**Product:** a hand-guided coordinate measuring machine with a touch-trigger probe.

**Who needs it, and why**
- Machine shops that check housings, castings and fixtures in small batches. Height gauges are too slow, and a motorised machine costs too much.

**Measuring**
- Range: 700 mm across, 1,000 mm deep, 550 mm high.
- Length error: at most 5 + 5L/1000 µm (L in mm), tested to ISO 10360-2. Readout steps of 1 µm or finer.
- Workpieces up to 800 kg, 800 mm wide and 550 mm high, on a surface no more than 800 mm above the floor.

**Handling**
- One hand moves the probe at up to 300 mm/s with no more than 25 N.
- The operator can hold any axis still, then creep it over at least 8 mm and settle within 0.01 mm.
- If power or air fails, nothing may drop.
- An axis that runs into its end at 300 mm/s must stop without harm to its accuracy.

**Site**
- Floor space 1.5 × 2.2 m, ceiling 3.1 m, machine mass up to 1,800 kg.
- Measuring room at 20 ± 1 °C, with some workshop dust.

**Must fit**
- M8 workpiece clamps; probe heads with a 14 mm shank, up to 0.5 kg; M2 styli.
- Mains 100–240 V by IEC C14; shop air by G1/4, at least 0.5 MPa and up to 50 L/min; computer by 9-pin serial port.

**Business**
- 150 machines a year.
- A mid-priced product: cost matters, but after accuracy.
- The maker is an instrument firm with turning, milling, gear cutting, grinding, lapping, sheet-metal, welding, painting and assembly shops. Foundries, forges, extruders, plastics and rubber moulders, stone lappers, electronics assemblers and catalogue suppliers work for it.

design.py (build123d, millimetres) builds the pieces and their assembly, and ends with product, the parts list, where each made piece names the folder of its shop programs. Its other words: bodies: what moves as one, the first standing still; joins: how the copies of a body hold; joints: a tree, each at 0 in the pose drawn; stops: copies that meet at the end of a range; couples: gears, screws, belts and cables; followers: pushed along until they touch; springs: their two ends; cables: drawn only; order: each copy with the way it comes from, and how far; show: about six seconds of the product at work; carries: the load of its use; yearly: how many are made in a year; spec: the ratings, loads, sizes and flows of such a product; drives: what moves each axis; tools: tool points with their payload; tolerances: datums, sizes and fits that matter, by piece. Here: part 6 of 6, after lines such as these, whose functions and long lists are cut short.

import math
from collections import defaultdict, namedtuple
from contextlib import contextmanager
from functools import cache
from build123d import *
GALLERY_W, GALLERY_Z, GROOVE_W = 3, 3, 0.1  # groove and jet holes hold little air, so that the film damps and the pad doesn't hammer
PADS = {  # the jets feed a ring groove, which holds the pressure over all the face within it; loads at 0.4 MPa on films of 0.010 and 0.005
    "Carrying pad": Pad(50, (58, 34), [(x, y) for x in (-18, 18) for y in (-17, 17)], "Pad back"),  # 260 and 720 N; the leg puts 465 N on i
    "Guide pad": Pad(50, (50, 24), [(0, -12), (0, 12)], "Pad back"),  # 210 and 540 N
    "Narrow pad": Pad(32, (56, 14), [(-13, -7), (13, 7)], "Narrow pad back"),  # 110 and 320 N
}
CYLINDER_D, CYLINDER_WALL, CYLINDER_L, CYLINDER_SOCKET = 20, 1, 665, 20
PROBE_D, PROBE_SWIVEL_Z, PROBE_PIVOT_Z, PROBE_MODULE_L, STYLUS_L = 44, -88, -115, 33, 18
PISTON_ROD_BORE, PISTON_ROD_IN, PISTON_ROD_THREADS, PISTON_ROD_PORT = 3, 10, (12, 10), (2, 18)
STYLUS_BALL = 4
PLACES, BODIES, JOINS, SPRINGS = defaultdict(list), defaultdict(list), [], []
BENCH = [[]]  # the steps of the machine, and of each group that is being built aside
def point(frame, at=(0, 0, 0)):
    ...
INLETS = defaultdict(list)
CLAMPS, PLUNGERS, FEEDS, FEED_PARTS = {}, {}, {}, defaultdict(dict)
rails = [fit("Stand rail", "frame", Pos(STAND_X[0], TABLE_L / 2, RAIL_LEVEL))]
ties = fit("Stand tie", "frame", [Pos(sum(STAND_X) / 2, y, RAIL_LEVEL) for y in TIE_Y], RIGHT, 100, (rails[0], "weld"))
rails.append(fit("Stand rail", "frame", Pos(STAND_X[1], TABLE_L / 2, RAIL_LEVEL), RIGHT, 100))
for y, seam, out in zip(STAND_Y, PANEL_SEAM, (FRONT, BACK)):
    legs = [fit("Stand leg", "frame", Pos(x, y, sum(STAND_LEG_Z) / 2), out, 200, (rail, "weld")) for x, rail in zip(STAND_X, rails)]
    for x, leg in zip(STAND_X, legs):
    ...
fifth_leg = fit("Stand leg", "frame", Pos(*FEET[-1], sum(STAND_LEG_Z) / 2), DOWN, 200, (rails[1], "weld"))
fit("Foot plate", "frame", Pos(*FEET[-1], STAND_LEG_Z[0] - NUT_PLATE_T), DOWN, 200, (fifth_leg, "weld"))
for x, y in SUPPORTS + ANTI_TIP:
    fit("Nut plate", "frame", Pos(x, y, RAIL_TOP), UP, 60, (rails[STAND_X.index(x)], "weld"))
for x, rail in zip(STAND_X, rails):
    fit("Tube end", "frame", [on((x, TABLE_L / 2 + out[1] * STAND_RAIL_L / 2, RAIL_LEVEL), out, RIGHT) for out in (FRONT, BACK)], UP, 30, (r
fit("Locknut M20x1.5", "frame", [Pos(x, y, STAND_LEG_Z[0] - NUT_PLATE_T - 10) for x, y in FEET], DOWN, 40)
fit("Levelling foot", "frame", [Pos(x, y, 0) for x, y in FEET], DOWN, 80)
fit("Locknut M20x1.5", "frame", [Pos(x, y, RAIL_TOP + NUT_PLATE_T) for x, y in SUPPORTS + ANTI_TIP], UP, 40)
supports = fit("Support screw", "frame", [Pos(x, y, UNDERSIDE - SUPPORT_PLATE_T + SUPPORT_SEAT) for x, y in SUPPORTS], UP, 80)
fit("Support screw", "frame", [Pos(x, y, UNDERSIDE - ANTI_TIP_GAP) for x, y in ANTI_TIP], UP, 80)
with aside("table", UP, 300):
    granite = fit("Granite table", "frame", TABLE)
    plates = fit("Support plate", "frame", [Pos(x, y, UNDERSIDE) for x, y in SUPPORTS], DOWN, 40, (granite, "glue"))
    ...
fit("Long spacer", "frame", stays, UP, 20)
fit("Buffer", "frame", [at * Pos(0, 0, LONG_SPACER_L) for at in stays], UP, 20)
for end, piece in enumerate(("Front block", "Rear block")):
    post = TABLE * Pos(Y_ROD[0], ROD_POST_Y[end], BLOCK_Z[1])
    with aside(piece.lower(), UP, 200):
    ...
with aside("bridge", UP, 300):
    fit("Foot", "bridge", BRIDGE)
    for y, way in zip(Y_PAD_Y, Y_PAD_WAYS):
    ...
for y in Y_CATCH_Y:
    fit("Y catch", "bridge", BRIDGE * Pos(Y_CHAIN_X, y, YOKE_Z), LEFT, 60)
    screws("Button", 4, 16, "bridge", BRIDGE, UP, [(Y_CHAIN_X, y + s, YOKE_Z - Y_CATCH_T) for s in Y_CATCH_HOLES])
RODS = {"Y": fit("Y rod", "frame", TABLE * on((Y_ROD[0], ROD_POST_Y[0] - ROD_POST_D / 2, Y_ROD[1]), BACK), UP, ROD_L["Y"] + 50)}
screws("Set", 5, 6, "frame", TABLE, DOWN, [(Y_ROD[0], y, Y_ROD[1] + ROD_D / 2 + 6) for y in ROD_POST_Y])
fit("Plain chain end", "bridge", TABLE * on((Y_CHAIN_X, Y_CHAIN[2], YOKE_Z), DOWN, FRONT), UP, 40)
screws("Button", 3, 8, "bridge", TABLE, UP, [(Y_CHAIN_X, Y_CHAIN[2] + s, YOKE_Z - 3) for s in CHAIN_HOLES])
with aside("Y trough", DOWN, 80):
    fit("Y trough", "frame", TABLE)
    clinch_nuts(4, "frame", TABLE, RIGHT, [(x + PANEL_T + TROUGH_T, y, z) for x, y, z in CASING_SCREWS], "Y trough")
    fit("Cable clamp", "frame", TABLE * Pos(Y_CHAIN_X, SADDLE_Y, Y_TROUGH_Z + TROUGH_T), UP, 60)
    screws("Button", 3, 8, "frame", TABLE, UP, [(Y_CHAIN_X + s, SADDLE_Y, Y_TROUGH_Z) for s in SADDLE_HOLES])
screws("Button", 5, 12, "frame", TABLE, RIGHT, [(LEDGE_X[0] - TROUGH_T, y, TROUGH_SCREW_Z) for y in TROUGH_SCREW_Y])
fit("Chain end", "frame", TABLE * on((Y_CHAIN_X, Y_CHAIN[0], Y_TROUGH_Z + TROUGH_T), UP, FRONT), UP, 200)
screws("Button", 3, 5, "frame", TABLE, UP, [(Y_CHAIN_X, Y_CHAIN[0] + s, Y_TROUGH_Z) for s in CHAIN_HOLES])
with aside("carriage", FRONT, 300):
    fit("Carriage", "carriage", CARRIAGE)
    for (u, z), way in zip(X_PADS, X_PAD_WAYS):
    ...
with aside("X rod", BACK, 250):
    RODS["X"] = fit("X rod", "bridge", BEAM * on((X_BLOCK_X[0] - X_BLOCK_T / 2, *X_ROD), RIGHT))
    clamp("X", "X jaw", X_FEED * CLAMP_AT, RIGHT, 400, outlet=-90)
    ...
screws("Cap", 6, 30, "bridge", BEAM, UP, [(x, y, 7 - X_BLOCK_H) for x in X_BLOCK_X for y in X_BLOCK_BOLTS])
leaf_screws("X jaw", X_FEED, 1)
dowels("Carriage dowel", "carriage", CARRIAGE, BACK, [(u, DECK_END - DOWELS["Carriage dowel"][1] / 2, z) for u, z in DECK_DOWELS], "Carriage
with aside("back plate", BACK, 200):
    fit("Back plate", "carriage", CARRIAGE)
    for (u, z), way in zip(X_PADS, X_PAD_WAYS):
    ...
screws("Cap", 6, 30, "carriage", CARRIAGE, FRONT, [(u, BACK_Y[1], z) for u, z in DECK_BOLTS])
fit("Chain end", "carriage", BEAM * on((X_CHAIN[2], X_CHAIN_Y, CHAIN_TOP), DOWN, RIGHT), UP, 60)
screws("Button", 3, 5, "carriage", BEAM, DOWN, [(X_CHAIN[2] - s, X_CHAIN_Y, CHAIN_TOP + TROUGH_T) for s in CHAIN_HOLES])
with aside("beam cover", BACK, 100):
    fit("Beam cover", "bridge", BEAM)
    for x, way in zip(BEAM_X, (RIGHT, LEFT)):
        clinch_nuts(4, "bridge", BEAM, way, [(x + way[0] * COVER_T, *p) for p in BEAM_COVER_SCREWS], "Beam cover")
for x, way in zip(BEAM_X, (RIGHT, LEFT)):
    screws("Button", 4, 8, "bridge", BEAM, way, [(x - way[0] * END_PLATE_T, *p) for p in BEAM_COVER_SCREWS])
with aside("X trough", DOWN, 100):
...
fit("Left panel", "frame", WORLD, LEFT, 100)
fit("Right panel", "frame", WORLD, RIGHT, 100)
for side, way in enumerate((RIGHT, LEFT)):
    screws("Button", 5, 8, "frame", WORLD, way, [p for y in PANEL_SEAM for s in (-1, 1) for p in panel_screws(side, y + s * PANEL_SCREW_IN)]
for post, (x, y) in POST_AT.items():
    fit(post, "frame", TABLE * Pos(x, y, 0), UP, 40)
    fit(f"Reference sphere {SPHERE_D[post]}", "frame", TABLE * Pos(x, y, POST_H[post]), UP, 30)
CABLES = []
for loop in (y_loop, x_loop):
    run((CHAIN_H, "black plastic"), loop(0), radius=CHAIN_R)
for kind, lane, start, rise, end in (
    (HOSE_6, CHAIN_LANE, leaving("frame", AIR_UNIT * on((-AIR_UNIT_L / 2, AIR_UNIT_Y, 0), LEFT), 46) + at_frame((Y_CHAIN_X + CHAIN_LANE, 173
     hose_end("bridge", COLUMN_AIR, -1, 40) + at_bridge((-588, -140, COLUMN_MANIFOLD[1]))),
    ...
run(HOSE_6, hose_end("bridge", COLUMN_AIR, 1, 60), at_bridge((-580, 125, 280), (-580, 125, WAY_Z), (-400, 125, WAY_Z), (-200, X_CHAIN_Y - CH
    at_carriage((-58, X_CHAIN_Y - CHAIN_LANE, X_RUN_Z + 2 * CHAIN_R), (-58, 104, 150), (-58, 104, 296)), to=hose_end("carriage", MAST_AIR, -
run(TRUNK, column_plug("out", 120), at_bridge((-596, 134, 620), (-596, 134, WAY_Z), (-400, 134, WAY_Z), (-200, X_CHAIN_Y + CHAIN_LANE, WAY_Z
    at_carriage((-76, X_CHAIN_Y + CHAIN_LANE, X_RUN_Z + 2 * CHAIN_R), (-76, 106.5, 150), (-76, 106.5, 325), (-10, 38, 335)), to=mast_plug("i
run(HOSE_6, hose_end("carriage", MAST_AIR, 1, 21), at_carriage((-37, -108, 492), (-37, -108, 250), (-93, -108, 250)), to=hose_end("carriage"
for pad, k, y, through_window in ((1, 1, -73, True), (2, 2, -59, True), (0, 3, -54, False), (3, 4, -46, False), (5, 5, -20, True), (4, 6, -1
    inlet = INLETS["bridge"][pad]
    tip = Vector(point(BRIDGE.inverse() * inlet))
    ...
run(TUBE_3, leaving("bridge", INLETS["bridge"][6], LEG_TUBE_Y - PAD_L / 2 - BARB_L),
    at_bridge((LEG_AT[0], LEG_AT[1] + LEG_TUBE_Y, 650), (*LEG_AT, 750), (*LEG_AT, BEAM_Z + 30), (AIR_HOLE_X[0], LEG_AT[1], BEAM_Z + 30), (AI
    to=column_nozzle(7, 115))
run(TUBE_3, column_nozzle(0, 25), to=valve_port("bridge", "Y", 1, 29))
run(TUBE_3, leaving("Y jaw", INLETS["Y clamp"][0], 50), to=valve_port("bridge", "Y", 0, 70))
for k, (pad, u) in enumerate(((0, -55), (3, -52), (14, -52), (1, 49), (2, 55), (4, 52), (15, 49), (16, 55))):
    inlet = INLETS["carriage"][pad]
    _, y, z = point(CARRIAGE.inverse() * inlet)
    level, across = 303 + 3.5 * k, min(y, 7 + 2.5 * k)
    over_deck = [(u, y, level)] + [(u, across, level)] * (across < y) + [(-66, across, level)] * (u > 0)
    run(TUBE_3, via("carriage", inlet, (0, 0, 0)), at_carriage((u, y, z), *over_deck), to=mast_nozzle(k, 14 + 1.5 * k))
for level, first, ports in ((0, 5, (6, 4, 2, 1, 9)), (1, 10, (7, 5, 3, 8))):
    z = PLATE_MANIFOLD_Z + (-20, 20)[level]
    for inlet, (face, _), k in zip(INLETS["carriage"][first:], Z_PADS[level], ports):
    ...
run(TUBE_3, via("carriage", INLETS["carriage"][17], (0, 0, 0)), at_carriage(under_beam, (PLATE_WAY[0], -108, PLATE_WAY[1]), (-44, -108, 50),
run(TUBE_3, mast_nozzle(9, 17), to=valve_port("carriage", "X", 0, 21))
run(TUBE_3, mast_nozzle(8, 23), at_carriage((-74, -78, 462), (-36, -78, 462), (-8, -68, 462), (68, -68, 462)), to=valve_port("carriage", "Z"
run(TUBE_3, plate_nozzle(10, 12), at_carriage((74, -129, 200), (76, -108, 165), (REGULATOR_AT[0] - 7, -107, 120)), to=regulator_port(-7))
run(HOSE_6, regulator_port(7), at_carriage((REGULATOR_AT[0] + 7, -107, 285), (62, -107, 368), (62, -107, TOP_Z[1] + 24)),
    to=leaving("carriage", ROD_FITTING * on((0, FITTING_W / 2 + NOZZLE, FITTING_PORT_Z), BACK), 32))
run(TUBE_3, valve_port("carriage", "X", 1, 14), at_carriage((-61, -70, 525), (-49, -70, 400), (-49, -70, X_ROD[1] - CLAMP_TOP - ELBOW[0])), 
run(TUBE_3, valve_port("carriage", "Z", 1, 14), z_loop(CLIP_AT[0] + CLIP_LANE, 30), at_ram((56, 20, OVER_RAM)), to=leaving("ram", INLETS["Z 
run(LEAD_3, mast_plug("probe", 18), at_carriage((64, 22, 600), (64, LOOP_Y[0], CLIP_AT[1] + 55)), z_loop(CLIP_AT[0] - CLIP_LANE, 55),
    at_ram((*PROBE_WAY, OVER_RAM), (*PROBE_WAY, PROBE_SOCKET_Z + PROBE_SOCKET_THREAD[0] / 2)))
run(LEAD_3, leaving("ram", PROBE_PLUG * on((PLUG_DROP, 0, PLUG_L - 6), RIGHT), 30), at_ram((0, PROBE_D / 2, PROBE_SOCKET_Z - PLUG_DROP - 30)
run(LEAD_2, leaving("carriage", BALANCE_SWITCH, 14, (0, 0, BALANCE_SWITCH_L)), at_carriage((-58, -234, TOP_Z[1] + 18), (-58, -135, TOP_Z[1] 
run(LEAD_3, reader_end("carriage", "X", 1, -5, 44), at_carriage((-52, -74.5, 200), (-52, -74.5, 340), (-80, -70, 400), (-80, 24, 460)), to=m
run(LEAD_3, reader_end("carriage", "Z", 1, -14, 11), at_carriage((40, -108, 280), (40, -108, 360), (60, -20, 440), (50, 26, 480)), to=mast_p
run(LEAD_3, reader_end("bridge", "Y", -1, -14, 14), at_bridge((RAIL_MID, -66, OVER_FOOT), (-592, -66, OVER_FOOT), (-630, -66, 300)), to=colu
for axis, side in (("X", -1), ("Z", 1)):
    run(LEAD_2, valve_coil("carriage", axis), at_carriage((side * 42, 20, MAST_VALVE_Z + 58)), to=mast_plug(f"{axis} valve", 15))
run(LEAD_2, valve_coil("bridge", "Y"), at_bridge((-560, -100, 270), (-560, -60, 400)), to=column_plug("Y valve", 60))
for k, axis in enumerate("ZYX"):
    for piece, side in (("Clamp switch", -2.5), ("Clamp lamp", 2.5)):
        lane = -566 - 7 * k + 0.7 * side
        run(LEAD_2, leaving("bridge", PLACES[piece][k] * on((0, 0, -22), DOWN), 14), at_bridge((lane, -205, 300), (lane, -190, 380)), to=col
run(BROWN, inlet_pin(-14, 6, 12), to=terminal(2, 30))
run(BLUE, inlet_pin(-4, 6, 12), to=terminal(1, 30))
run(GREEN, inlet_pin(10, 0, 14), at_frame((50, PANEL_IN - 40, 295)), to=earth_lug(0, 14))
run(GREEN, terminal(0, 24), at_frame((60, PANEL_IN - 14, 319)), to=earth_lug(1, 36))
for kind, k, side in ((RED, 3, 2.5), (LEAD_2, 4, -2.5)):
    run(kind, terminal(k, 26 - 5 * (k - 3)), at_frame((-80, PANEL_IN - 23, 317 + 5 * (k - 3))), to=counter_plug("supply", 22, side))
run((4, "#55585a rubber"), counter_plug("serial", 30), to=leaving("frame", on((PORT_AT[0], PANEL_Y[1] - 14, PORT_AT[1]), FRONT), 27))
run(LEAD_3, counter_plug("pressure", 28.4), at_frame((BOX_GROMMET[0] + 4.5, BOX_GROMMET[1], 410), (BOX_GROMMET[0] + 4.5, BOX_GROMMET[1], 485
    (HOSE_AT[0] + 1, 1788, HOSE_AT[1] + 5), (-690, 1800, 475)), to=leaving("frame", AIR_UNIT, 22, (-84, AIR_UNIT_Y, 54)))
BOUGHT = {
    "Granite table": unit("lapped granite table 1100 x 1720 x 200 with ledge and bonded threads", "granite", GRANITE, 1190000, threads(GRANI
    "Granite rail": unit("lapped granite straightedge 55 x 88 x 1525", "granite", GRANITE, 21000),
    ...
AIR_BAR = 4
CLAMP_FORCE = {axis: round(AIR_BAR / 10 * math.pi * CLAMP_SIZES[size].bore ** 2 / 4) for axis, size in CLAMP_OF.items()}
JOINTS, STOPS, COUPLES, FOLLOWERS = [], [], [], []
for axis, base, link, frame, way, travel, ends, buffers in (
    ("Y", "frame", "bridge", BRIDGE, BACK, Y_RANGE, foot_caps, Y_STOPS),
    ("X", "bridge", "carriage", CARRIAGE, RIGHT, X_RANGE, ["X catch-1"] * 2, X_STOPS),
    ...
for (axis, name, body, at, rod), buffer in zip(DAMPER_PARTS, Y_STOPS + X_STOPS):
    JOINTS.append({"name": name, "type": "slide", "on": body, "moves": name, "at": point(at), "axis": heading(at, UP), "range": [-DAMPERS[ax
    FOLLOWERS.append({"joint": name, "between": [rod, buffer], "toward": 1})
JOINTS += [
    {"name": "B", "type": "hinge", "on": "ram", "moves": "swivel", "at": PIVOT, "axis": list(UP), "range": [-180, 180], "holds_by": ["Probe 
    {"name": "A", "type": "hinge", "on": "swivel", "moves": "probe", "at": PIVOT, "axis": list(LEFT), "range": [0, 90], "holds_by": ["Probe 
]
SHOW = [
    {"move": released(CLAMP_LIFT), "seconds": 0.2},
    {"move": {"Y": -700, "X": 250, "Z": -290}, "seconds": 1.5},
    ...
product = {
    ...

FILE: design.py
    "joints": JOINTS,
    "stops": STOPS,
    "couples": COUPLES,
    "followers": FOLLOWERS,
    "springs": SPRINGS,
    # No axis has a motor: the operator's hand moves X, Y and Z. The only drives are the air cylinders that free the three clamps.
    "drives": [{"joint": f"{axis} release", "by": [FEED_PARTS[axis]["clamp"], PLUNGERS[axis]], "rated": CLAMP_FORCE[axis], "peak": CLAMP_FORCE[axis], "speed": 5} for axis in "XYZ"],
    # Mains: 100-240 V, 0.15 A at most, from the fused and switched inlet to the supply; inlet and supply each have an earth stud in the rear panel.
    # 24 V, 1.5 A: from the supply to the counter board, through the air unit's pressure switch, and by the trunk cable to both junction boards.
    #   Each clamp switch feeds its valve (42 mA) and lamp (10 mA) through the column's junction board; the Z valve's current also passes the
    #   balance switch at the mast's board. Without power, or under 0.35 MPa, the springs close all three clamps while the pads still float.
    #   A core of its own carries the unswitched 24 V to the junction boards, so that the scales go on counting without air.
    # 5 V: the counter board's converter (1 A) feeds that board, and each junction board's (0.5 A) the read heads beside it (100 mA each).
    # Inputs of the counter board: the read heads (RS-422, Y at the column's board, X and Z at the mast's) by three line receivers, whose third
    #   channel zeroes a counter at its scale's reference mark; the probe (plug, socket, mast's board) and the switched 24 V by a comparator.
    #   The serial port goes to the computer.
    # Air: 0.4 MPa, about 25 L/min, from the air unit by one hose to three manifolds, and by tubes to 25 pads, 3 valves and the counterbalance.
    #   The ram's clamp opens only while the counterbalance has 0.19 MPa of its 0.21. With no motor there is no stop button.
    "cables": CABLES,
    "order": BENCH[0],
    "tolerances": {"together": [["Foot", "Column"], ["Column", "Beam"], *(["Carriage", piece] for piece in ("Lower guide", "Upper guide", "Back plate"))]},
    "show": SHOW,
    "carries": [{"on": ["Granite table-1"], "newtons": 7850}],
    "tools": [{"on": "Stylus-1", "at": point(STYLUS, (0, 0, STYLUS_BALL / 2 - STYLUS_L)), "payload_kg": 0.5}],
    "spec": {
        "grams": 1500000,
        "volts": 230,
        "watts": 12,
        "mates": [["Table insert-1", "M8"], ["Probe module-1", "M2"]],
        "flows": [  # through an air bearing, from its barb to a jet; and down the piston rod into the counterbalance
            {"of": "air", "bar": AIR_BAR, "in": point(INLETS["bridge"][0], (0, 0, -2)), "out": point(PLACES["Carrying pad"][0], (*PADS["Carrying pad"].jets[0], GALLERY_Z + 0.5))},
            {"of": "air", "bar": AIR_BAR, "in": point(ROD_FITTING, (0, 0, 16)), "out": point(PISTON_ROD_AT, (CYLINDER_D / 3, 0, PISTON_ROD_PORT[1]))},
        ],
    },
}
